**Background**

A builder of take-out robots for injection-moulding machines needs a four-finger miniature pneumatic gripper. It lifts small caps and bosses out of the open mould, holding them from outside, often by a thin rim. The parts are still warm and soft. Several grippers hang side by side on one frame.

**Goals**

- Carry 0.2 kg at 6 bar while the robot accelerates at 20 m/s².
- Grip parts 27 to 30 mm across, also when they are oval or sit 1 mm off centre. Every finger must press equally.
- Give at least 15 N per finger at 6 bar, measured at the middle of its contact face, and never more than 35 N at 8 bar.
- Run for 2 million cycles between overhauls. Contact faces and seals must be replaceable on the bench with hand tools.
- Cost the robot builder no more than 150 euros each, at 1,000 a year.

**Constraints**

- Air: 2.5 to 8 bar, filtered to 40 microns, through one 6 x 4 mm tube. There is no electrical supply. The gripper must close from 2.5 bar and open when the line is vented.
- Mounting: an M10 x 1 thread with lock nut, through a 10.2 mm hole in a plate 5 to 10 mm thick. The nut is set to 12 N m, but fitters reach 20 N m.
- Some frames instead hold the gripper in a fork with an 11 mm gap, 10 mm deep, by two M4 screws 13.5 mm apart and 4 mm below the gripper's mounting face.
- Space: a circle of 75 mm and a length of 100 mm, hose connection included, in every position.
- Mass: 120 g at most.
- Parts reach 100 °C where they are gripped; the air around the gripper reaches 50 °C.

The designer's answer:

**What the warm part asks for**

The part needs 0.2 x (9.81 + 20) = 6 N of upward friction, or 4 N sideways. That is little. The harder demand is the force window: at least 15 N per finger at 6 bar, but at most 35 N at 8 bar. Equal pressure on an oval or off-centre part also rules out any drive that forces the fingers to move together.

**One piston or four**

| Choice | Option | Result |
|---|---|---|
| Drive | One central piston with a cone | Matching four 9 mm pistons takes an 18 mm bore. Set above the finger tails, it lifts the shank's foot and lengthens the gripper. The cone also moves all fingers alike, so an oval part meets only two. |
| Drive | **Four radial pistons on one air line** | Equal air force behind each finger, wherever it meets the part. |
| Finger motion | Sliding jaws | The pads stay parallel. Opposite guides share a 30 mm body, so each is 15 mm long at most. That means four short, closely fitted ways. |
| Finger motion | **Swinging levers** | Each needs one dowel, with a reamed hole in the lever and one in the body. The pads tilt. |
| Opening | Air both ways | Needs a second line, which the frame lacks. |
| Opening | **Springs** | Open on venting, at the cost of some grip. |

The price aim decides for swinging levers. On parts of 30 to 27 mm, gripped in the pads' hollows and up to 1 mm off centre, the pads tilt by about 5 to 13 degrees. Soft pads must absorb that.

**Lever and bore, settled together**

Each finger pivots 11.2 mm from the axis. The piston pushes 12.9 mm above the pivot, and the pad's middle lies 21.5 mm below it.

A 9 mm bore has 63.6 mm², so it gives 38 N at 6 bar and 51 N at 8 bar.

- **Least grip, 27 mm part 1 mm off centre, 6 bar:** the finger that reaches furthest has swung 12.9 degrees. (38.2 x 12.1 - 13.5 x 5.1) / 22.4 = 17.6 N. Seal and pivot friction should take 1 to 2 N, leaving 15.6 to 16.6 N. A spring of 0.6 mm wire would press with 18.6 N here and leave only 14.4 to 15.4 N, so the wire is 0.56 mm, though the piston then starts back with only 6 N and ends with 4 N.
- **Most grip, 8 bar, open:** (50.9 x 12.9 - 9.6 x 5.1) / 21.5 = 28 N. I load the finger with this.

An 8 mm bore would give only 13 N in the first case, before friction. A 10 mm bore would reach 35.4 N in the second, over the limit.

**Opening without a second line**

Each finger has a spring of 0.56 mm wire, 3.5 mm outside, bearing 5.1 mm below the pivot. Its ten coils give 3.39 N/mm, so it presses with 2.83 x 3.39 = 9.6 N open and 4.09 x 3.39 = 13.9 N shut. At the piston that is 9.6 x 5.1 / 12.9 = 4 N to 13.9 x 5.1 / 12 = 6 N, against an estimated 1 to 2 N of seal drag. At 2.5 bar the piston gives 16 N, so it still closes.

**Fingers that reach round a 30 mm part**

The fingers crank outward beside the body's lower end, so that the pads stand 35 mm apart when open and 36.6 mm in their hollows. A swing of 14 degrees closes the hollows to 24 mm. The piston travels 3.08 mm.

The crank is 3 mm high and 4 mm wide. At 28 N its bending stress is 28 x 15 / 6 = 70 MPa, and I expect about 110 MPa at the 1 mm root radius. That is too near the fatigue strength of 6061, so the fingers are 7075-T6.

The dowel is loaded most when the finger shuts on nothing at 8 bar. Its toe then presses on the body with (50.9 x 12 - 13.9 x 5.1) / 7.4 = 73 N, so the dowel takes 51 + 14 + 73 = 138 N, or 138 / (2.5 x 3.4) = 16 MPa in the finger's hole.

**Keeping the seal out of the finger slot**

The slot cuts into the outer part of each cylinder, from 11.4 mm off the axis. At full stroke the seal's lips are at 9.0 mm, still on unbroken wall. A 30 degree lead-in at the mouth and a small ramp at the slot's floor let the seal in without cutting it.

**A mounting thread that survives the fitter**

An M10 x 1 thread turned in one piece with the aluminium body would have 41 mm² beside the air port. At 20 N m the nut pulls about 13.3 kN, or about 325 MPa, above the 275 MPa yield of 6061. A separate steel shank carries this through its M8 x 0.75 foot. The foot's relief has 35 mm², so it sees 230 MPa at 12 N m and 380 MPa at 20 N m, or about 460 MPa with the nut's twist, against 900 MPa. In the aluminium, 14.3 mm of thread takes 13,300 / (π x 8 x 14.3 / 2) = 74 MPa in shear.

The shank's M10 x 1 thread is 15 mm long, which takes a 10 mm plate and the 4 mm nut. Below it, a 10.9 mm thick neck, 11.5 mm high, enters the fork's 11 mm gap.

**Pieces and how they are made**

At 1,000 grippers a year, bar work avoids casting tools. Only the pad needs a mould.

| Piece | Count | Material | Process | What it asks of the shape |
|---|---|---|---|---|
| Body | 1 | Aluminium 6061-T6 | Turned, milled, hard anodised | All side features reached square from four sides |
| Finger | 4 | Aluminium 7075-T6 | Milled from flat bar, hard anodised | One profile, thinned at the tail |
| Pad | 4 | Silicone | Compression moulded | Parting line at the back, off the grip face |
| Piston | 4 | Brass C360 | Turned, nickel plated | Round, with no angular position |
| Shank | 1 | Alloy steel 42CrMo4, bought tempered | Turned, broached, blackened | Key socket under the air port |
| Finger spring | 4 | Hard-drawn stainless steel wire | Coiled | Closed ends |

Bought parts are four 6 x 9 x 2 lip seals, four 2.5 x 12 dowels, a 4 x 1.5 O-ring, the lock nut, a sealing washer and an M5 hose barb.

**The air's way**

Air enters by the barb and runs down the hollow shank into crossed 2 mm airways, which feed all four cylinders. The O-ring sits under the shank's foot, where no clamping load reaches it. There are no cables.

**Assembly and service**

1. Fit the seal to the piston and push it in, crown first.
2. Drop in the spring. Lay in the finger with its pad, and press the dowel up to its shoulder.
3. Repeat on the other three sides.
4. Fit the O-ring, and screw in the shank with medium-strength threadlocker and a 3 mm key.
5. Add the nut, washer and barb.

The finger's tail keeps its piston in. To change a seal, a punch through a 1.6 mm hole drives out one dowel. With that finger off, a little air at the barb pushes the piston out until its seal reaches the slot and leaks; a hook draws it the rest of the way. The instructions allow only a hand pump, with a padded stop before the bore to catch the piston: line air would fire it out with up to 51 N. A pad is pulled in by its stems. The nut passes over the barb, so the gripper leaves its plate with the barb in place.

**Check against the brief**

| Target | Verdict |
|---|---|
| 0.2 kg at 20 m/s² | Met by calculation. In the hollows each pad gives about 13 N; 4 x 13 x 0.5 = 26 N against 6 N. Sideways, opposite fingers cancel out, so the two pads beside the push hold the part by friction: 2 x 13 x 0.5 = 13 N against 4.5 N, weight included. The friction of 0.5 is to be tested on warm parts. |
| 15 N per finger at 6 bar | Not shown: 15.6 to 16.6 N, which leaves a margin of only 0.6 N at worst, on guessed friction. To be tested; if friction takes over 2.6 N, spring or bore must change. |
| 35 N at most | Met: 28 N at the pad's middle. Straight parts meet the pad lower down, where the lever is longer and the force smaller. |
| Parts 27 to 30 mm, 1 mm off centre | Met: the pads open to 35 mm, and the hollows close to 24 mm; a 27 mm part 1 mm off centre needs 25 mm |
| Equal pressure | Missed: the air force at each piston is equal, but spring and lever make the grip differ by 1 to 2 N on oval or off-centre parts. Friction differences to be tested. Can the buyer's thinnest rims bear that? If not, spring and lever must change. |
| Closes from 2.5 bar, opens on venting | To be tested; by estimate the forces suffice, with 16 N against 8 N to close and 4 N against 2 N to open |
| 75 mm circle | Met: 65 mm over the pad stems |
| 100 mm length | Met: 86.4 mm open, 89.1 mm fully shut, when the finger ends dip |
| 120 g | Estimated at 100 g; to be weighed. The body is about 40 g in aluminium and would be about 115 g in steel. |
| Plate, fork, nut torque and tube | Plate and tube met. Nut torque met in the shank, but not shown in the neck's thin walls. The neck is 10.9 mm thick, as one of 11 mm could jam in the fork. Does the buyer's fork leave room for the shank and hose? If not, it needs an opening. |
| 100 °C parts, 50 °C air | Silicone pads suit it, being good to about 200 °C; to be tested. The air is met: NBR seals stand about 100 °C. |
| 2 million cycles | Not shown: fatigue of springs and anodised cranks to be worked out, wear to be tested on air filtered to 40 microns |
| Bench service | Met for pads and piston seals, with a punch, a vice, a hand pump and a hook. Missed for the O-ring until the shank's medium-strength threadlocker is tested: it must hold while the lock nut is undone and still yield to two nuts jammed on the M10 thread, as the 3 mm key is too weak. A high-strength one would need heat to release. |
| 150 euros | Not costed; quotes are needed. Dowel pivots, bar stock and bought seals serve it. |

The weak spots that stay open:

- The pads tilt. If that marks warm rims, their hollows must be canted.
- The part drops if the air fails. The instructions call for a non-return valve ahead of the robot's gripper valve, to keep the pads shut; how long it holds is to be tested.
- The full payload can slip at 2.5 bar. The instructions call for a pressure switch on the robot that bars it below a limit, to be set by the friction test.
- Only 0.65 mm of metal stands between each fork screw hole and the shank's thread. Its stress at 20 N m must be worked out; if it is too high, the thread must start below the holes.
- Parts under 24 mm need fingers with a shorter crank.

I won't release the gripper until its grip, the threadlocker, the non-return valve and the safe removal of pistons are tested, the pressure switch has its limit, the neck's strength, life and cost are shown, and the buyer has answered about the rims, the fork, the valve and the switch.

design.py (build123d, millimetres) builds the pieces and their assembly, and ends with product, the parts list, where each made piece names the folder of its shop programs. Its other words: bodies: what moves as one, the first standing still; joins: how the copies of a body hold; joints: a tree, each at 0 in the pose drawn; stops: copies that meet at the end of a range; followers: pushed along until they touch; springs: their two ends; order: each copy with the way it comes from, and how far; show: about six seconds of the product at work; stands: false if it is held, hung or bolted down; mounted: what a wall, door or bench holds; part_of: the larger machine; carries: the load of its use; yearly: how many are made in a year; spec: the ratings, loads, sizes and flows of such a product; drives: what moves each axis; tools: tool points with their payload.

FILE: design.py
"""Four-finger miniature pneumatic gripper: air drives a small piston outward against each finger's tail, springs open the fingers."""
from math import cos, pi, radians, sin, sqrt, tan

from build123d import *


FINGER_ANGLES = (0, 90, 180, 270)
EDGE = 0.3  # broken edges and lead-ins
RIM = 0.2  # small chamfer at rims and at the mouths of holes
LEAD_ANGLE = 30  # of the lead-ins that a seal or a spring passes
SWING = 14  # of each finger, from open to shut

# Body: heights from its underside
BODY_Z = 22  # underside above the fingertips
BODY_D = 30
BODY_H = 38
NECK_H = 11.5
NECK_T = 10.9  # enters a fork with a gap of 11
LAND_W = 12  # what the flutes leave of the round, at each finger
FLUTE_R = 15
MOUNT_D = 4.2  # two holes for M4 screws
MOUNT_PITCH = 13.5
MOUNT_DOWN = 4
BORE_D = 9  # four radial cylinders, H8
BORE_Z = 20.5
BORE_FLOOR = 4.9  # from the axis; the piston's inner stop
BORE_LEAD = 0.35  # opens the mouth to 9.7, for lips of 9.3
SLOT_PLAY = 0.15  # beside the tail; anodising leaves 0.1 of it
SLOT_FLOOR = 11.4  # from the axis; the open stop of the tail, and beyond the seal's travel
STEP_FLOOR = 10.5  # at the slot's lower end; the toe lands on it when the finger shuts on nothing
RECESS_FLOOR = 8.7  # room for the finger's boss
RECESS_BOTTOM, RECESS_TOP = 4.4, 14.5
RECESS_CORNER = 1.5
RAMP_RISE, RAMP_R, RAMP_SWEEP = 0.25, 1.9, 8  # leads the seal's lip from the slot's floor into the closed cylinder
AIRWAY_D = 2
AIRWAY_Z = 18  # the cross airways pass under the shank's foot
PIVOT_R = 11.2
PIVOT_Z = 8

# Pivot pins and their holes: lengths from the middle of the slot
PIN_SIDES = (270, 180, 270, 180)
PIN_D = 2.5  # dowel DIN 6325, m6
PIN_L = 12
PIN_LEAD, PIN_LEAD_ANGLE = 0.7, 15
PIN_MOUTH_D = 3  # counterbore that gives the pin a square start on the flute
PIN_MOUTH_AT = 6.4
PIN_MOUTH_POINT = 118  # its floor is a cone of this angle
PIN_GUIDE_D = 2.52  # the dowel slides into this, and stands square before it is pressed
PIN_SEAT_D = 2.485  # P7, reamed in line through both cheeks, 0.008 to 0.024 tight on the dowel
PIN_SEAT_AT = 4  # where the guide ends and the seat begins
PIN_STOP_AT = 5.2  # shoulder that the pin is pressed against
PUNCH_HOLE_D = 1.6  # through that shoulder, to drive the pin out

# Piston: lengths from its crown, the end that the air presses on
PISTON_DOWN = 4.7  # its outer face lies this deep in the open bore
PISTON_PLAY = 0.06  # on the diameter, with room for the anodising
PISTON_BEVEL = 0.4  # round that face, clear of the tail as it leans out
CROWN_LAND = 0.8
CROWN_DISH_D = 7  # lets the air onto the crown at the inner stop
CROWN_DISH = 0.1
GROOVE_W = 2.2
SEAL_BORE, SEAL_H = 6, 2  # miniature lip seal 6 x 9 x 2, whose lips stand out 0.15 before fitting; vented, only they touch
SEAL_LIP_T, SEAL_LIP_L = 0.4, 1.1
SEAL_HEEL_PLAY = 0.1

# Finger: x outward and z upward from its pivot
FINGER_T = 4
FINGER_SPAN = 52  # over the backs of opposite fingers
TAIL_H = 14.3
TAIL_LEAN = 2  # the tail's back falls in by this much
KNEE_Z = 3.5
CRANK_T = 3
CRANK_R = 4.2
ELBOW_R = 1
ROOT_R = 1  # under the crank, where the grip bends the finger most
BLEND_R = 0.5  # from the crank's sides to the end block's shoulders
SQUARE_RUN = 1.8  # of the crank's underside beside the end block, whose edges stay square
BLOCK_H = 21.5
BLOCK_W = 8
BLOCK_T = 4
PIVOT_HOLE_D = 2.56  # reamed; its hard anodising leaves 0.03 of play on the dowel
BOSS_R = 2.3
TAIL_RAKE, HEEL_RAKE = 35, 65  # of the edges that leave the boss
THROAT_R = 1.6
TOE_H = 1.2  # land that lies flat on the body when the finger is shut
TAIL_DROP = 0.5  # the tail's top slopes inward
NOSE_Z, NOSE_R = 12.9, 3  # the round that rocks on the middle of the piston's face
NOSE_GAP = 0.02  # to the piston while both lie on their stops
STEM_HEIGHTS = (5.1, 15.1)  # above the fingertip
STEM_HOLE_D = 3
COUNTERBORE_D = 5.5
COUNTERBORE_DEPTH = 2.5

# Pad, silicone of 40 Shore A: x outward from its back, z from its tip
PAD_H = 17
PAD_W = 8
PAD_T = 4.5
PAD_EDGE_R = 0.5
WAVE_Z0, WAVE_Z1, WAVE_DEPTH = 1.2, 8.4, 0.8  # hollow that cradles the rim of a cap or a boss
WAVE_BLEND_R = 3
STEM_NECK_D = 2.9
STEM_PULL = 0.2  # the neck is shorter than its hole, and draws the pad tight
BULB_D = 4
BULB_LAND = 0.5
BULB_L = 2.4
STEM_D, STEM_TIP_D = 2.5, 2
STEM_L = 10.5

# Finger spring of stainless wire with closed ends: wire, outside diameter, active coils, free length.
# It presses with 9.6 N open and 13.9 N shut, which is 4 to 6 N at the piston, against 1 to 2 N of drag from the lip seal.
OPENER_WIRE, OPENER_D, OPENER_COILS, OPENER_FREE = 0.56, 3.5, 10, 12.5
OPENER_DROP = 5.1  # below the pivot
OPENER_HOLE_D = 3.8  # keeps the loose spring upright and in place while the finger goes in
OPENER_FLOOR = 2.3  # from the axis
OPENER_LEAD = 0.1

# Shank: heights from its shoulder on the neck
SHANK_D, SHANK_PITCH = 10, 1  # M10 x 1, ISO 261, for a 10.2 hole in the tool frame
SHANK_L = 15
SHANK_CHAMFER = 0.7
FOOT_D, FOOT_PITCH = 8, 0.75  # M8 x 0.75
FOOT_L = 17  # engages 1.8 diameters, down into the full body; it is tapped as deep
FOOT_RELIEF_D, FOOT_RELIEF_R = 7, 0.75  # full radius; 35 mm2, 230 MPa at the lock nut's 12 N m and 380 MPa at 20 N m
FOOT_TIP_L = 1.2  # plain, of the relief's diameter; it presses the seal
FOOT_MOUTH_D = 8.5  # in the neck
FOOT_SEAL_BORE, FOOT_SEAL_CORD = 4, 1.5  # metric O-ring under the foot, where it takes no clamping load
GLAND_H = 1.2  # squeezes it by 20%
PORT_D, PORT_PITCH = 5, 0.8  # air port M5, ISO 16030
PORT_MOUTH_D = 5.3
PORT_TAP_DEPTH = 5.5
PORT_DEPTH = 7
SHANK_KEY = 3  # socket for an ISO 2936 key under the port
SHANK_KEY_DEPTH = 10.5
SHANK_PILOT_DEPTH = 12

# Lock nut, sealing washer and hose barb
NUT_AF, NUT_T = 14, 4
NUT_Z = 0.8  # run down loosely, until the tool frame's bracket goes under it; then tightened to 12 N m
NUT_TURN = 23
WASHER_D, WASHER_BORE, WASHER_T = 8.2, 5.1, 0.8
BARB_AF, BARB_HEX_H = 7, 2.7
BARB_TURN = 5
BARB_NECK_D, BARB_NECK_L = 4.2, 1.3
BARB_D, BARB_ROOT_D, BARB_TIP_D = 4.8, 4, 3.4  # for a 6 x 4 tube
BARB_RIDGE_L = 3.3
BARB_BORE = 2.5
BARB_THREAD_L = 4.5

# Ratings: at 6 bar each piston gives 38 N, which leaves 19 N (open) to 16 N (shut) at its pad after spring, seal and pivot.
# The pads close from 35 apart to 24 in their hollows; smaller parts take the fingers with a shorter crank.
WORKING_BAR, HIGHEST_BAR = 6, 8
PAD_FORCE, PEAK_PAD_FORCE = 15, 28  # N at each pad: the least at the first pressure, the most at the second
PAYLOAD_KG = 0.2

# Sizes that follow from those above
BODY_R = BODY_D / 2
SLOT_W = FINGER_T + SLOT_PLAY
SHOULDER_Z = BODY_H - NECK_H
LAND_X = sqrt(BODY_R**2 - (LAND_W / 2) ** 2)
FLUTE_CENTRE = (LAND_X + LAND_W / 2) / sqrt(2) + sqrt(FLUTE_R**2 - (LAND_X - LAND_W / 2) ** 2 / 2)
SLOT_VEE = sqrt(BODY_R**2 - (SLOT_W / 2) ** 2) - SLOT_W / 2 - EDGE  # apex of the vee that chamfers a slot's edges
LEAD_SLOPE = tan(radians(LEAD_ANGLE))
RAMP_PATH_R = BORE_D / 2 + RAMP_RISE - RAMP_R
OPENER_H = PIVOT_Z - OPENER_DROP
FOOT_CORE = FOOT_D - FOOT_PITCH
FOOT_HOLE_DEPTH = FOOT_L + GLAND_H
FOOT_THREAD_END = FOOT_L - FOOT_TIP_L
PIVOT_H = BODY_Z + PIVOT_Z
TOP_Z = BODY_Z + BODY_H
PISTON_H = BODY_Z + BORE_Z
PISTON_D = BORE_D - PISTON_PLAY
PISTON_L = BODY_R - PISTON_DOWN - BORE_FLOOR
BACK_X = FINGER_SPAN / 2 - PIVOT_R
FACE_X = BACK_X - BLOCK_T
KNEE_X = BODY_R - PIVOT_R
STOP_X = SLOT_FLOOR - PIVOT_R
SHUT = radians(SWING)
NOSE_X = BORE_FLOOR + PISTON_L + NOSE_GAP + NOSE_R - PIVOT_R
STROKE = round(NOSE_Z * sin(SHUT) - NOSE_X * (1 - cos(SHUT)) + NOSE_GAP, 2)
TOE_X = (STEP_FLOOR - PIVOT_R) / cos(SHUT) + PIVOT_Z * tan(SHUT)
HEEL_X, HEEL_Z = TOE_X - TOE_H * tan(SHUT), TOE_H - PIVOT_Z
HEEL_SLOPE = tan(SHUT / 2)  # the spring's seat is square to it at half swing
OPENER_Z = BODY_Z + OPENER_H
OPENER_FITTED = PIVOT_R + HEEL_X + (OPENER_DROP + HEEL_Z) * HEEL_SLOPE - OPENER_FLOOR
PAD_LEVER = PIVOT_H - PAD_H / 2
BARB_Z = TOP_Z + SHANK_L + WASHER_T
BARB_H = BARB_HEX_H + BARB_NECK_L + 2 * BARB_RIDGE_L
PISTON_AREA = pi * BORE_D**2 / 4

ON_BASE = (Align.CENTER, Align.CENTER, Align.MIN)
HANGING = (Align.CENTER, Align.CENTER, Align.MAX)


def polar(radius, angle, z):
    return [radius * cos(radians(angle)), radius * sin(radians(angle)), z]


def side_plane(angle, distance):
    """The plane that faces the finger at that angle: x across the slot, y up, z outward."""
    return Plane(polar(distance, angle, 0), x_dir=polar(1, angle + 90, 0), z_dir=polar(1, angle, 0))


def pin_plane(angle, side):
    """The plane in the middle of that finger's slot, on its pivot; z points to where the pin goes in."""
    return Plane(polar(PIVOT_R, angle, PIVOT_Z), x_dir=(0, 0, 1), z_dir=polar(1, side, 0))


def half_section(*points):
    """A face in the XZ plane through (radius, height) points."""
    with BuildSketch(Plane.XZ) as section:
        with BuildLine():
            Polyline(*points, close=True)
        make_face()
    return section.sketch


def make_body():
    with BuildPart() as body:
        Cylinder(BODY_R, BODY_H, align=ON_BASE)
        chamfer(body.edges().filter_by(GeomType.CIRCLE), RIM)
        # neck flats and flutes
        with Locations((0, 0, SHOULDER_Z)), GridLocations(NECK_T + BODY_R, 0, 2, 1):
            Box(BODY_R, BODY_D, NECK_H, align=ON_BASE, mode=Mode.SUBTRACT)
        with PolarLocations(FLUTE_CENTRE, len(FINGER_ANGLES), start_angle=45):
            Cylinder(FLUTE_R, BODY_H, align=ON_BASE, mode=Mode.SUBTRACT)
        # mounting holes
        with Locations(side_plane(0, NECK_T / 2), side_plane(180, NECK_T / 2)):
            with Locations((-MOUNT_PITCH / 2, BODY_H - MOUNT_DOWN), (MOUNT_PITCH / 2, BODY_H - MOUNT_DOWN)):
                CounterSinkHole(MOUNT_D / 2, MOUNT_D / 2 + RIM, NECK_T, counter_sink_angle=90)
        # cylinders, with a lead-in round each mouth
        for angle in FINGER_ANGLES:
            with Locations(side_plane(angle, BORE_FLOOR) * Pos(0, BORE_Z)):
                Cylinder(BORE_D / 2, BODY_R, align=ON_BASE, mode=Mode.SUBTRACT)
            wall = body.faces().filter_by(GeomType.CYLINDER).sort_by_distance(polar(PIVOT_R, angle, BORE_Z))[0]
            chamfer(wall.edges().filter_by(GeomType.BSPLINE), BORE_LEAD / LEAD_SLOPE, BORE_LEAD, reference=wall)
        for angle, side in zip(FINGER_ANGLES, PIN_SIDES):
            # finger slot with chamfered edges, its step and the recess for the boss
            for floor, height in ((SLOT_FLOOR, BORE_Z), (STEP_FLOOR, PIVOT_Z)):
                with BuildSketch(side_plane(angle, floor)):
                    Rectangle(SLOT_W, 2 * height)
                extrude(amount=BODY_R, mode=Mode.SUBTRACT)
            with BuildSketch(side_plane(angle, RECESS_FLOOR)):
                with Locations((0, (RECESS_BOTTOM + RECESS_TOP) / 2)):
                    RectangleRounded(SLOT_W, RECESS_TOP - RECESS_BOTTOM, RECESS_CORNER)
            extrude(amount=BODY_R, mode=Mode.SUBTRACT)
            with BuildSketch():
                with Locations(Rot(0, 0, angle) * Pos(SLOT_VEE + SLOT_W, 0)):
                    RegularPolygon(SLOT_W, 4)
            extrude(amount=BORE_Z, mode=Mode.SUBTRACT)
            # ramp for the seal, where the slot's floor meets the cylinder
            with BuildSketch(side_plane(angle, SLOT_FLOOR)):
                with BuildLine():
                    path = CenterArc((0, BORE_Z), RAMP_PATH_R, 270 - RAMP_SWEEP, 2 * RAMP_SWEEP)
                SlotArc(path, 2 * RAMP_R)
            extrude(amount=-2 * RAMP_RISE / LEAD_SLOPE, taper=LEAD_ANGLE, mode=Mode.SUBTRACT)
            # airway and spring hole
            with Locations(side_plane(angle, 0) * Pos(0, AIRWAY_Z)):
                Cylinder(AIRWAY_D / 2, BORE_FLOOR, align=ON_BASE, mode=Mode.SUBTRACT)
            with Locations(side_plane(angle, STEP_FLOOR) * Pos(0, OPENER_H)):
                CounterSinkHole(OPENER_HOLE_D / 2, OPENER_HOLE_D / 2 + OPENER_LEAD, STEP_FLOOR - OPENER_FLOOR, counter_sink_angle=2 * LEAD_ANGLE)
            # pin hole: mouth and guide from one side, seat up to its shoulder, punch hole and its mouth from the other
            with Locations(pin_plane(angle, side) * Pos(0, 0, PIN_MOUTH_AT)):
                CounterSinkHole(PIN_GUIDE_D / 2, PIN_MOUTH_D / 2, PIN_MOUTH_AT - PIN_SEAT_AT, counter_sink_angle=PIN_MOUTH_POINT)
                Hole(PIN_SEAT_D / 2, PIN_MOUTH_AT + PIN_STOP_AT)
            with Locations(pin_plane(angle, side + 180) * Pos(0, 0, BODY_R)):
                CounterBoreHole(PUNCH_HOLE_D / 2, PIN_D / 2, BODY_R - PIN_MOUTH_AT, BODY_R)
        # thread for the shank's foot, whose floor takes the seal, and the airway down to the cylinders
        with Locations((0, 0, BODY_H)):
            CounterSinkHole(FOOT_D / 2, FOOT_MOUTH_D / 2, FOOT_L, counter_sink_angle=90)
            Hole(FOOT_CORE / 2, FOOT_HOLE_DEPTH)
            Hole(AIRWAY_D / 2, BODY_H - AIRWAY_Z + AIRWAY_D / 2 + EDGE)
    return body.part


def finger_outline():
    """The finger from the side, in the XY plane."""
    top = TAIL_H - TAIL_DROP
    brow = (NOSE_X - sqrt(NOSE_R**2 - (top - NOSE_Z) ** 2), top)
    chin = (STOP_X, NOSE_Z - sqrt(NOSE_R**2 - (NOSE_X - STOP_X) ** 2))
    up, down = radians(TAIL_RAKE), radians(HEEL_RAKE)
    boss_start, boss_end = (-BOSS_R * cos(up), BOSS_R * sin(up)), (-BOSS_R * cos(down), -BOSS_R * sin(down))
    throat = (STOP_X, boss_start[1] + (STOP_X - boss_start[0]) / tan(up))
    fall = (HEEL_X - (boss_end[1] - HEEL_Z) * HEEL_SLOPE - boss_end[0]) / (tan(down) - HEEL_SLOPE)
    hollow = (boss_end[0] + fall * tan(down), boss_end[1] - fall)
    crank_z = CRANK_T - PIVOT_Z
    rounds = {hollow: THROAT_R, (FACE_X, -PIVOT_Z): ROOT_R, (BACK_X, crank_z): ELBOW_R, (KNEE_X, crank_z): CRANK_R, chin: THROAT_R, throat: THROAT_R}
    with BuildSketch() as outline:
        with BuildLine():
            Polyline(boss_end, hollow, (HEEL_X, HEEL_Z), (TOE_X, -PIVOT_Z), (FACE_X, -PIVOT_Z), (FACE_X, -PIVOT_H), (BACK_X, -PIVOT_H), (BACK_X, crank_z),
                     (KNEE_X, crank_z), (KNEE_X, KNEE_Z), (KNEE_X - TAIL_LEAN, TAIL_H), brow)
            RadiusArc(brow, chin, -NOSE_R)
            Polyline(chin, throat, boss_start)
            RadiusArc(boss_start, boss_end, -BOSS_R)
        make_face()
        for corner, radius in rounds.items():
            fillet(outline.vertices().sort_by_distance((*corner, 0))[0], radius)
    return outline.sketch


def make_finger():
    shoulder = BLOCK_H - PIVOT_H
    with BuildPart() as block:
        with Locations((FACE_X + BLOCK_T / 2, 0, -PIVOT_H)):
            Box(BLOCK_T, BLOCK_W, BLOCK_H, align=ON_BASE)
        chamfer(block.edges().filter_by(Axis.Y, reverse=True), EDGE)
        with Locations((FACE_X + BLOCK_T / 2, 0, shoulder)):
            Box(BLOCK_T, FINGER_T, 2 * BLEND_R, align=ON_BASE)
        fillet(block.edges().filter_by(Axis.X).filter_by(lambda e: abs(e.center().Y) < BLOCK_W / 3).group_by(Axis.Z)[0], BLEND_R)
    with BuildPart() as finger:
        # tail and crank, with broken edges as far as the end block
        extrude(Plane.XZ * finger_outline(), amount=FINGER_T / 2, both=True)
        chamfer(finger.faces().filter_by(Axis.Y).edges(), RIM)
        with BuildSketch(Plane.XZ):
            add(finger_outline())
            with Locations((FACE_X - SQUARE_RUN, CRANK_T - PIVOT_Z - ELBOW_R - 2 * RIM)):
                Rectangle(BACK_X, PIVOT_H, align=(Align.MIN, Align.MAX), mode=Mode.INTERSECT)
        extrude(amount=FINGER_T / 2, both=True)
        # end block that carries the pad
        add(block.part)
        with Locations(Plane.XZ.offset(FINGER_T / 2), Plane.ZX.offset(FINGER_T / 2)):
            CounterSinkHole(PIVOT_HOLE_D / 2, PIVOT_HOLE_D / 2 + EDGE, FINGER_T, counter_sink_angle=90)
        # holes for the pad's stems
        for height in STEM_HEIGHTS:
            with Locations(Plane.YZ.offset(BACK_X) * Pos(0, height - PIVOT_H)):
                CounterBoreHole(STEM_HOLE_D / 2, COUNTERBORE_D / 2, COUNTERBORE_DEPTH, BLOCK_T)
                Cone(COUNTERBORE_D / 2, COUNTERBORE_D / 2 + RIM, RIM, align=HANGING, mode=Mode.SUBTRACT)
            with Locations(Plane.YZ.offset(FACE_X) * Pos(0, height - PIVOT_H)):
                Cone(STEM_HOLE_D / 2 + EDGE, STEM_HOLE_D / 2, EDGE, align=ON_BASE, mode=Mode.SUBTRACT)
    return finger.part


def make_pad():
    neck_l = BLOCK_T - COUNTERBORE_DEPTH - STEM_PULL
    with BuildPart() as pad:
        with BuildSketch(Plane.XZ) as side:
            with BuildLine():
                Polyline((-PAD_T, WAVE_Z0), (-PAD_T, 0), (0, 0), (0, PAD_H), (-PAD_T, PAD_H), (-PAD_T, WAVE_Z1))
                ThreePointArc((-PAD_T, WAVE_Z1), (WAVE_DEPTH - PAD_T, (WAVE_Z0 + WAVE_Z1) / 2), (-PAD_T, WAVE_Z0))
            make_face()
            fillet([v for v in side.vertices() if 0 < v.Y < PAD_H], WAVE_BLEND_R)
        extrude(amount=PAD_W / 2, both=True)
        across = pad.edges().filter_by(Axis.Y).group_by(Axis.X)[0].sort_by(Axis.Z)
        flanks = pad.faces().filter_by(Axis.Y).edges().filter_by_position(Axis.X, -2 * PAD_T, -PAD_EDGE_R)
        fillet([*flanks, across[0], across[-1]], PAD_EDGE_R)
        # pull-through stems, whose bulbs snap into the finger's counterbores
        for height in STEM_HEIGHTS:
            with BuildSketch(Plane.XY.offset(height)) as stem:
                with BuildLine():
                    Polyline((0, 0), (0, STEM_NECK_D / 2), (neck_l, STEM_NECK_D / 2), (neck_l, BULB_D / 2), (neck_l + BULB_LAND, BULB_D / 2),
                             (neck_l + BULB_L, STEM_D / 2), (STEM_L, STEM_TIP_D / 2), (STEM_L, 0), close=True)
                make_face()
                fillet(stem.vertices().sort_by_distance((STEM_L, STEM_TIP_D / 2, 0))[0], PAD_EDGE_R)
            revolve(axis=Axis((0, 0, height), (1, 0, 0)))
    return pad.part


def make_piston():
    with BuildPart() as piston:
        Cylinder(PISTON_D / 2, PISTON_L, align=ON_BASE)
        chamfer(piston.edges().sort_by(Axis.Z)[0], RIM)
        chamfer(piston.edges().sort_by(Axis.Z)[-1], PISTON_BEVEL)
        with BuildSketch(Plane.XY.offset(CROWN_LAND)):
            Circle(BORE_D / 2)
            Circle(SEAL_BORE / 2, mode=Mode.SUBTRACT)
        extrude(amount=GROOVE_W, mode=Mode.SUBTRACT)
        Cylinder(CROWN_DISH_D / 2, CROWN_DISH, align=ON_BASE, mode=Mode.SUBTRACT)
    return piston.part


def make_shank():
    port_core, tip_r = (PORT_D - PORT_PITCH) / 2, FOOT_RELIEF_D / 2
    with BuildPart() as shank:
        revolve(half_section(
            (AIRWAY_D / 2, -FOOT_L), (tip_r, -FOOT_L), (tip_r, -FOOT_THREAD_END), (FOOT_D / 2, FOOT_D / 2 - tip_r - FOOT_THREAD_END),
            (FOOT_D / 2, 0), (SHANK_D / 2 - RIM, 0), (SHANK_D / 2, RIM),
            (SHANK_D / 2, SHANK_L - SHANK_CHAMFER), (SHANK_D / 2 - SHANK_CHAMFER, SHANK_L), (AIRWAY_D / 2, SHANK_L),
        ), Axis.Z)
        with Locations((0, 0, -FOOT_RELIEF_R)):
            Torus(tip_r + FOOT_RELIEF_R, FOOT_RELIEF_R, mode=Mode.SUBTRACT)
        with Locations((0, 0, SHANK_L)):
            CounterSinkHole(PORT_D / 2, PORT_MOUTH_D / 2, PORT_TAP_DEPTH, counter_sink_angle=90)
            Hole(port_core, PORT_DEPTH)
            Hole(SHANK_KEY / 2, SHANK_PILOT_DEPTH)
        with BuildSketch(Plane.XY.offset(SHANK_L)):
            RegularPolygon(SHANK_KEY / 2, 6, major_radius=False)
        extrude(amount=-SHANK_KEY_DEPTH, mode=Mode.SUBTRACT)
    return shank.part


def make_finger_spring():
    with BuildPart() as spring:
        with BuildSketch():
            Circle(OPENER_D / 2)
            Circle(OPENER_D / 2 - OPENER_WIRE, mode=Mode.SUBTRACT)
        extrude(amount=OPENER_FITTED)
    return spring.part


def make_piston_seal():
    """As fitted: the heel at z = 0, the lips open toward -z and the air."""
    inner, outer, root = SEAL_BORE / 2 + SEAL_HEEL_PLAY, BORE_D / 2 - SEAL_HEEL_PLAY, SEAL_LIP_L - SEAL_H
    inner_lip, outer_lip = SEAL_BORE / 2, BORE_D / 2
    with BuildPart() as seal:
        revolve(half_section(
            (inner, 0), (outer, 0), (outer, root), (outer_lip, -SEAL_H), (outer_lip - SEAL_LIP_T, -SEAL_H), (outer - SEAL_LIP_T, root),
            (inner + SEAL_LIP_T, root), (inner_lip + SEAL_LIP_T, -SEAL_H), (inner_lip, -SEAL_H), (inner, root),
        ), Axis.Z)
    return seal.part


def make_shank_seal():
    with BuildPart() as ring:
        Torus((FOOT_SEAL_BORE + FOOT_SEAL_CORD) / 2, FOOT_SEAL_CORD / 2)
    return ring.part


def make_pivot_pin():
    with BuildPart() as pin:
        tip_r = PIN_D / 2 - PIN_LEAD * tan(radians(PIN_LEAD_ANGLE))
        revolve(half_section((0, 0), (tip_r, 0), (PIN_D / 2, PIN_LEAD), (PIN_D / 2, PIN_L), (0, PIN_L)), Axis.Z)
        fillet(pin.edges().sort_by(Axis.Z)[-1], RIM)
    return pin.part


def hexagon(across_flats, height):
    """A hexagon with its corners turned off at 30 degrees on both faces."""
    face_r, corner_r = 0.48 * across_flats, 0.58 * across_flats
    rise = (corner_r - face_r) * tan(radians(30))
    with BuildPart() as blank:
        with BuildSketch():
            RegularPolygon(across_flats / 2, 6, major_radius=False)
        extrude(amount=height)
        revolve(half_section((0, 0), (face_r, 0), (corner_r, rise), (corner_r, height - rise), (face_r, height), (0, height)), Axis.Z, mode=Mode.INTERSECT)
    return blank.part


def make_lock_nut():
    with BuildPart() as nut:
        add(hexagon(NUT_AF, NUT_T))
        Hole(SHANK_D / 2)
    return nut.part


def make_sealing_washer():
    with BuildPart() as washer:
        Cylinder(WASHER_D / 2, WASHER_T, align=ON_BASE)
        fillet(washer.edges().sort_by(Axis.Z)[-1], 0.75 * WASHER_T)
        Hole(WASHER_BORE / 2)
    return washer.part


def make_hose_barb():
    first_ridge = BARB_HEX_H + BARB_NECK_L
    with BuildPart() as barb:
        add(hexagon(BARB_AF, BARB_HEX_H))
        Cylinder(PORT_D / 2, BARB_THREAD_L, align=HANGING)
        chamfer(barb.edges().group_by(Axis.Z)[0], PORT_PITCH / 2)
        Cylinder(BARB_NECK_D / 2, first_ridge, align=ON_BASE)
        for ridge, end_d in enumerate((BARB_ROOT_D, BARB_TIP_D)):
            with Locations((0, 0, first_ridge + ridge * BARB_RIDGE_L)):
                Cone(BARB_D / 2, end_d / 2, BARB_RIDGE_L, align=ON_BASE)
        Hole(BARB_BORE / 2)
    return barb.part


if __name__ == "__main__":
    finger, pad, pin, finger_spring = make_finger(), make_pad(), make_pivot_pin(), make_finger_spring()
    piston, piston_seal = make_piston(), make_piston_seal()
    sides = [Rot(0, 0, angle) for angle in FINGER_ANGLES]
    pivots = [Pos(0, 0, BODY_Z) * pin_plane(angle, side).location for angle, side in zip(FINGER_ANGLES, PIN_SIDES)]
    assembly = Compound(children=[
        Location((0, 0, BODY_Z)) * make_body(),  # Body-1
        *[side * Location((BORE_FLOOR, 0, PISTON_H), (0, 90, 0)) * piston for side in sides],  # Piston
        *[side * Location((BORE_FLOOR + CROWN_LAND + GROOVE_W, 0, PISTON_H), (0, 90, 0)) * piston_seal for side in sides],  # Piston seal
        *[side * Location((PIVOT_R, 0, PIVOT_H)) * finger for side in sides],  # Finger
        *[side * Location((PIVOT_R + FACE_X, 0, 0)) * pad for side in sides],  # Pad
        *[pivot * Location((0, 0, -PIN_STOP_AT)) * pin for pivot in pivots],  # Pivot pin
        *[side * Location((OPENER_FLOOR, 0, OPENER_Z), (0, 90, 0)) * finger_spring for side in sides],  # Finger spring
        Location((0, 0, TOP_Z)) * make_shank(),  # Shank-1
        Location((0, 0, TOP_Z - FOOT_L - GLAND_H / 2)) * make_shank_seal(),  # Shank seal-1
        Location((0, 0, TOP_Z + NUT_Z), (0, 0, NUT_TURN)) * make_lock_nut(),  # Lock nut-1
        Location((0, 0, TOP_Z + SHANK_L)) * make_sealing_washer(),  # Sealing washer-1
        Location((0, 0, BARB_Z), (0, 0, BARB_TURN)) * make_hose_barb(),  # Hose barb-1
    ])


def thread(male, d, pitch, start, end):
    return {"male": male, "d": d, "pitch": pitch, "from": [0, 0, start], "to": [0, 0, end]}


FINGERS = list(enumerate(FINGER_ANGLES, 1))
UP = [0, 0, 1]
RATED_THRUST, PEAK_THRUST = (round(PISTON_AREA * bar / 10) for bar in (WORKING_BAR, HIGHEST_BAR))
ANODISED = "#9498b4 anodised aluminium"

# Supply: compressed air only, 2.5 to 8 bar, from a 3/2 valve on the host robot through a 6 x 4 tube on the barb.
# The gripper has no electric part and no cable. The stop circuit is the host's, and so are the pressure switch and the non-return valve ahead of the 3/2 valve; once the cylinders lose their air, the springs open the fingers.
product = {
    "name": "Four-finger miniature pneumatic gripper",
    "yearly": 1000,
    "pieces": {
        "Body": {"folder": "body", "material": "aluminium 6061-T6", "finish": ANODISED,
                 "threads": [thread(False, FOOT_D, FOOT_PITCH, BODY_H, BODY_H - FOOT_L)]},
        "Finger": {"folder": "finger", "material": "aluminium 7075-T6", "finish": ANODISED},
        "Pad": {"folder": "pad", "material": "silicone", "finish": "#c01e38 silicone"},
        "Piston": {"folder": "piston", "material": "brass C360", "finish": "nickel"},
        # the shank's bar is bought quenched and tempered, about 30 HRC, and yields at 900 MPa
        "Shank": {"folder": "shank", "material": "alloy steel 42CrMo4", "finish": "blackened steel",
                  "threads": [thread(True, SHANK_D, SHANK_PITCH, 0, SHANK_L), thread(True, FOOT_D, FOOT_PITCH, -2 * FOOT_RELIEF_R, -FOOT_THREAD_END),
                              thread(False, PORT_D, PORT_PITCH, SHANK_L, SHANK_L - PORT_TAP_DEPTH)]},
        "Finger spring": {"folder": "finger_spring", "material": "stainless steel 304", "finish": "stainless steel"},
        "Piston seal": {"bought": f"miniature pneumatic lip seal {SEAL_BORE} x {BORE_D} x {SEAL_H}, u-cup, NBR 70, 10 bar", "material": "rubber NBR", "grams": 0.06},
        "Shank seal": {"bought": f"ORING {FOOT_SEAL_BORE}x{FOOT_SEAL_CORD}", "material": "rubber NBR"},
        "Pivot pin": {"bought": f"hardened dowel pin {PIN_D} m6 x {PIN_L}, steel, DIN 6325", "material": "steel", "finish": "bright steel", "grams": 0.46},
        "Lock nut": {"bought": "thin lock nut M10x1, hexagon 14, 4 thick, nickel-plated steel", "material": "steel", "finish": "nickel", "grams": 3.1,
                     "threads": [thread(False, SHANK_D, SHANK_PITCH, 0, NUT_T)]},
        "Sealing washer": {"bought": "sealing washer for M5, red nylon", "material": "PA6", "finish": "#c8284a plastic", "grams": 0.03},
        "Hose barb": {"bought": "miniature hose barb fitting M5, hose 4 mm, straight, nickel-plated brass, 10 bar", "material": "brass", "finish": "nickel", "grams": 1.9,
                      "threads": [thread(True, PORT_D, PORT_PITCH, 0, -BARB_THREAD_L)]},
    },
    "bodies": {
        "body": ["Body-1"],
        **{f"piston {n}": [f"Piston-{n}", f"Piston seal-{n}"] for n, _ in FINGERS},
        **{f"finger {n}": [f"Finger-{n}", f"Pad-{n}"] for n, _ in FINGERS},
    },
    "joins": [
        ["Shank-1", "Body-1", "glue"],  # medium-strength threadlocker, to hold the foot while the lock nut is undone
        *[[f"Pivot pin-{n}", "Body-1", "press"] for n, _ in FINGERS],
        *[[f"Pad-{n}", f"Finger-{n}", "snap"] for n, _ in FINGERS],
    ],
    "joints": [
        *[{"name": f"piston {n}", "type": "slide", "on": "body", "moves": f"piston {n}", "at": polar(BORE_FLOOR + PISTON_L / 2, angle, PISTON_H),
           "axis": polar(1, angle, 0), "range": [0, STROKE]} for n, angle in FINGERS],
        *[{"name": f"finger {n}", "type": "hinge", "on": "body", "moves": f"finger {n}", "at": polar(PIVOT_R, angle, PIVOT_H),
           "axis": polar(1, angle + 90, 0), "range": [0, SWING]} for n, angle in FINGERS],
    ],
    "stops": [
        *[{"joint": f"piston {n}", "at": 0, "between": [f"Piston-{n}", "Body-1"]} for n, _ in FINGERS],
        *[{"joint": f"piston {n}", "at": STROKE, "between": [f"Piston-{n}", f"Finger-{n}"]} for n, _ in FINGERS],  # the tail, once the toe has landed
        *[{"joint": f"finger {n}", "at": end, "between": [f"Finger-{n}", "Body-1"]} for n, _ in FINGERS for end in (0, SWING)],
    ],
    "followers": [{"joint": f"finger {n}", "between": [f"Finger-{n}", f"Piston-{n}"], "toward": -1} for n, _ in FINGERS],
    "springs": [{"copy": f"Finger spring-{n}", "from": ["body", polar(OPENER_FLOOR, angle, OPENER_Z)],
                 "to": [f"finger {n}", polar(OPENER_FLOOR + OPENER_FITTED, angle, OPENER_Z)]} for n, angle in FINGERS],
    "drives": [{"joint": f"piston {n}", "by": ["Body-1", f"Piston-{n}"], "rated": RATED_THRUST, "peak": PEAK_THRUST, "speed": 60} for n, _ in FINGERS],
    "tools": [{"on": "Body-1", "at": [0, 0, PAD_H / 2], "payload_kg": PAYLOAD_KG}],
    "order": [
        {"put": ["Body-1"]},
        *[step for (n, angle), side in zip(FINGERS, PIN_SIDES) for step in (  # with that side of the body up
            {"group": f"piston {n}", "steps": [{"put": [f"Piston-{n}"]}, {"put": [f"Piston seal-{n}"], "from": polar(-1, angle, 0), "travel": 6}]},
            {"put": [f"@piston {n}"], "from": polar(1, angle, 0), "travel": 12},  # greased, crown first, any way round its axis
            {"put": [f"Finger spring-{n}"], "from": polar(1, angle, 0), "travel": 15},
            {"group": f"finger {n}", "steps": [{"put": [f"Finger-{n}"]}, {"put": [f"Pad-{n}"], "from": polar(-1, angle, 0), "travel": 12}]},
            {"put": [f"@finger {n}"], "from": polar(1, angle, 0), "travel": 15},  # pivot hole, nose and heel greased
            {"put": [f"Pivot pin-{n}"], "from": polar(1, side, 0), "travel": 20},
        )],
        {"put": ["Shank seal-1"], "from": UP, "travel": 20},
        {"put": ["Shank-1"], "from": UP, "travel": 16},
        {"put": ["Lock nut-1"], "from": UP, "travel": 18},
        {"put": ["Sealing washer-1"], "from": UP, "travel": 5},
        {"put": ["Hose barb-1"], "from": UP, "travel": 8},
    ],
    "show": [{"move": {f"piston {n}": stroke for n, _ in FINGERS}, "seconds": seconds}
             for stroke, seconds in ((STROKE, 1.2), (STROKE, 0.8), (0, 1.2), (STROKE, 0.6), (0, 0.6), (STROKE, 0.6), (0, 1))],
    "carries": [{"on": [f"Pad-{n}" for n, _ in FINGERS], "newtons": round(9.81 * PAYLOAD_KG)}],
    "stands": False,
    "mounted": ["Shank-1"],  # the host's bracket lies round the shank, clamped between neck and lock nut
    "part_of": "take-out robot of an injection-moulding machine",
    "spec": {
        "size": [2 * (PIVOT_R + FACE_X + STEM_L), 2 * (PIVOT_R + FACE_X + STEM_L), BARB_Z + BARB_H],
        "grams": 100,
        "mates": [["Shank-1", "M10x1"]],
        "work": [{"drive": f"piston {n}", "by": "fluid", "out": f"finger {n}", "travel": SWING, "newtons": PAD_FORCE * PAD_LEVER, "rated": RATED_THRUST}
                 for n, _ in FINGERS],
        "loads": [{"in": "Body-1", "bar": HIGHEST_BAR},
                  *[{"on": f"Finger-{n}", "newtons": PEAK_PAD_FORCE, "way": polar(1, angle, 0), "at": polar(PIVOT_R + FACE_X, angle, PAD_H / 2)} for n, angle in FINGERS]],
        # the air's way ends in the cylinders, and it leaves again by the barb
        "flows": [{"of": "air", "bar": HIGHEST_BAR, "in": [0, 0, BARB_Z + BARB_H - 1], "out": polar(BORE_FLOOR, angle, BODY_Z + AIRWAY_Z), "bore": AIRWAY_D}
                  for angle in FINGER_ANGLES],
    },
}
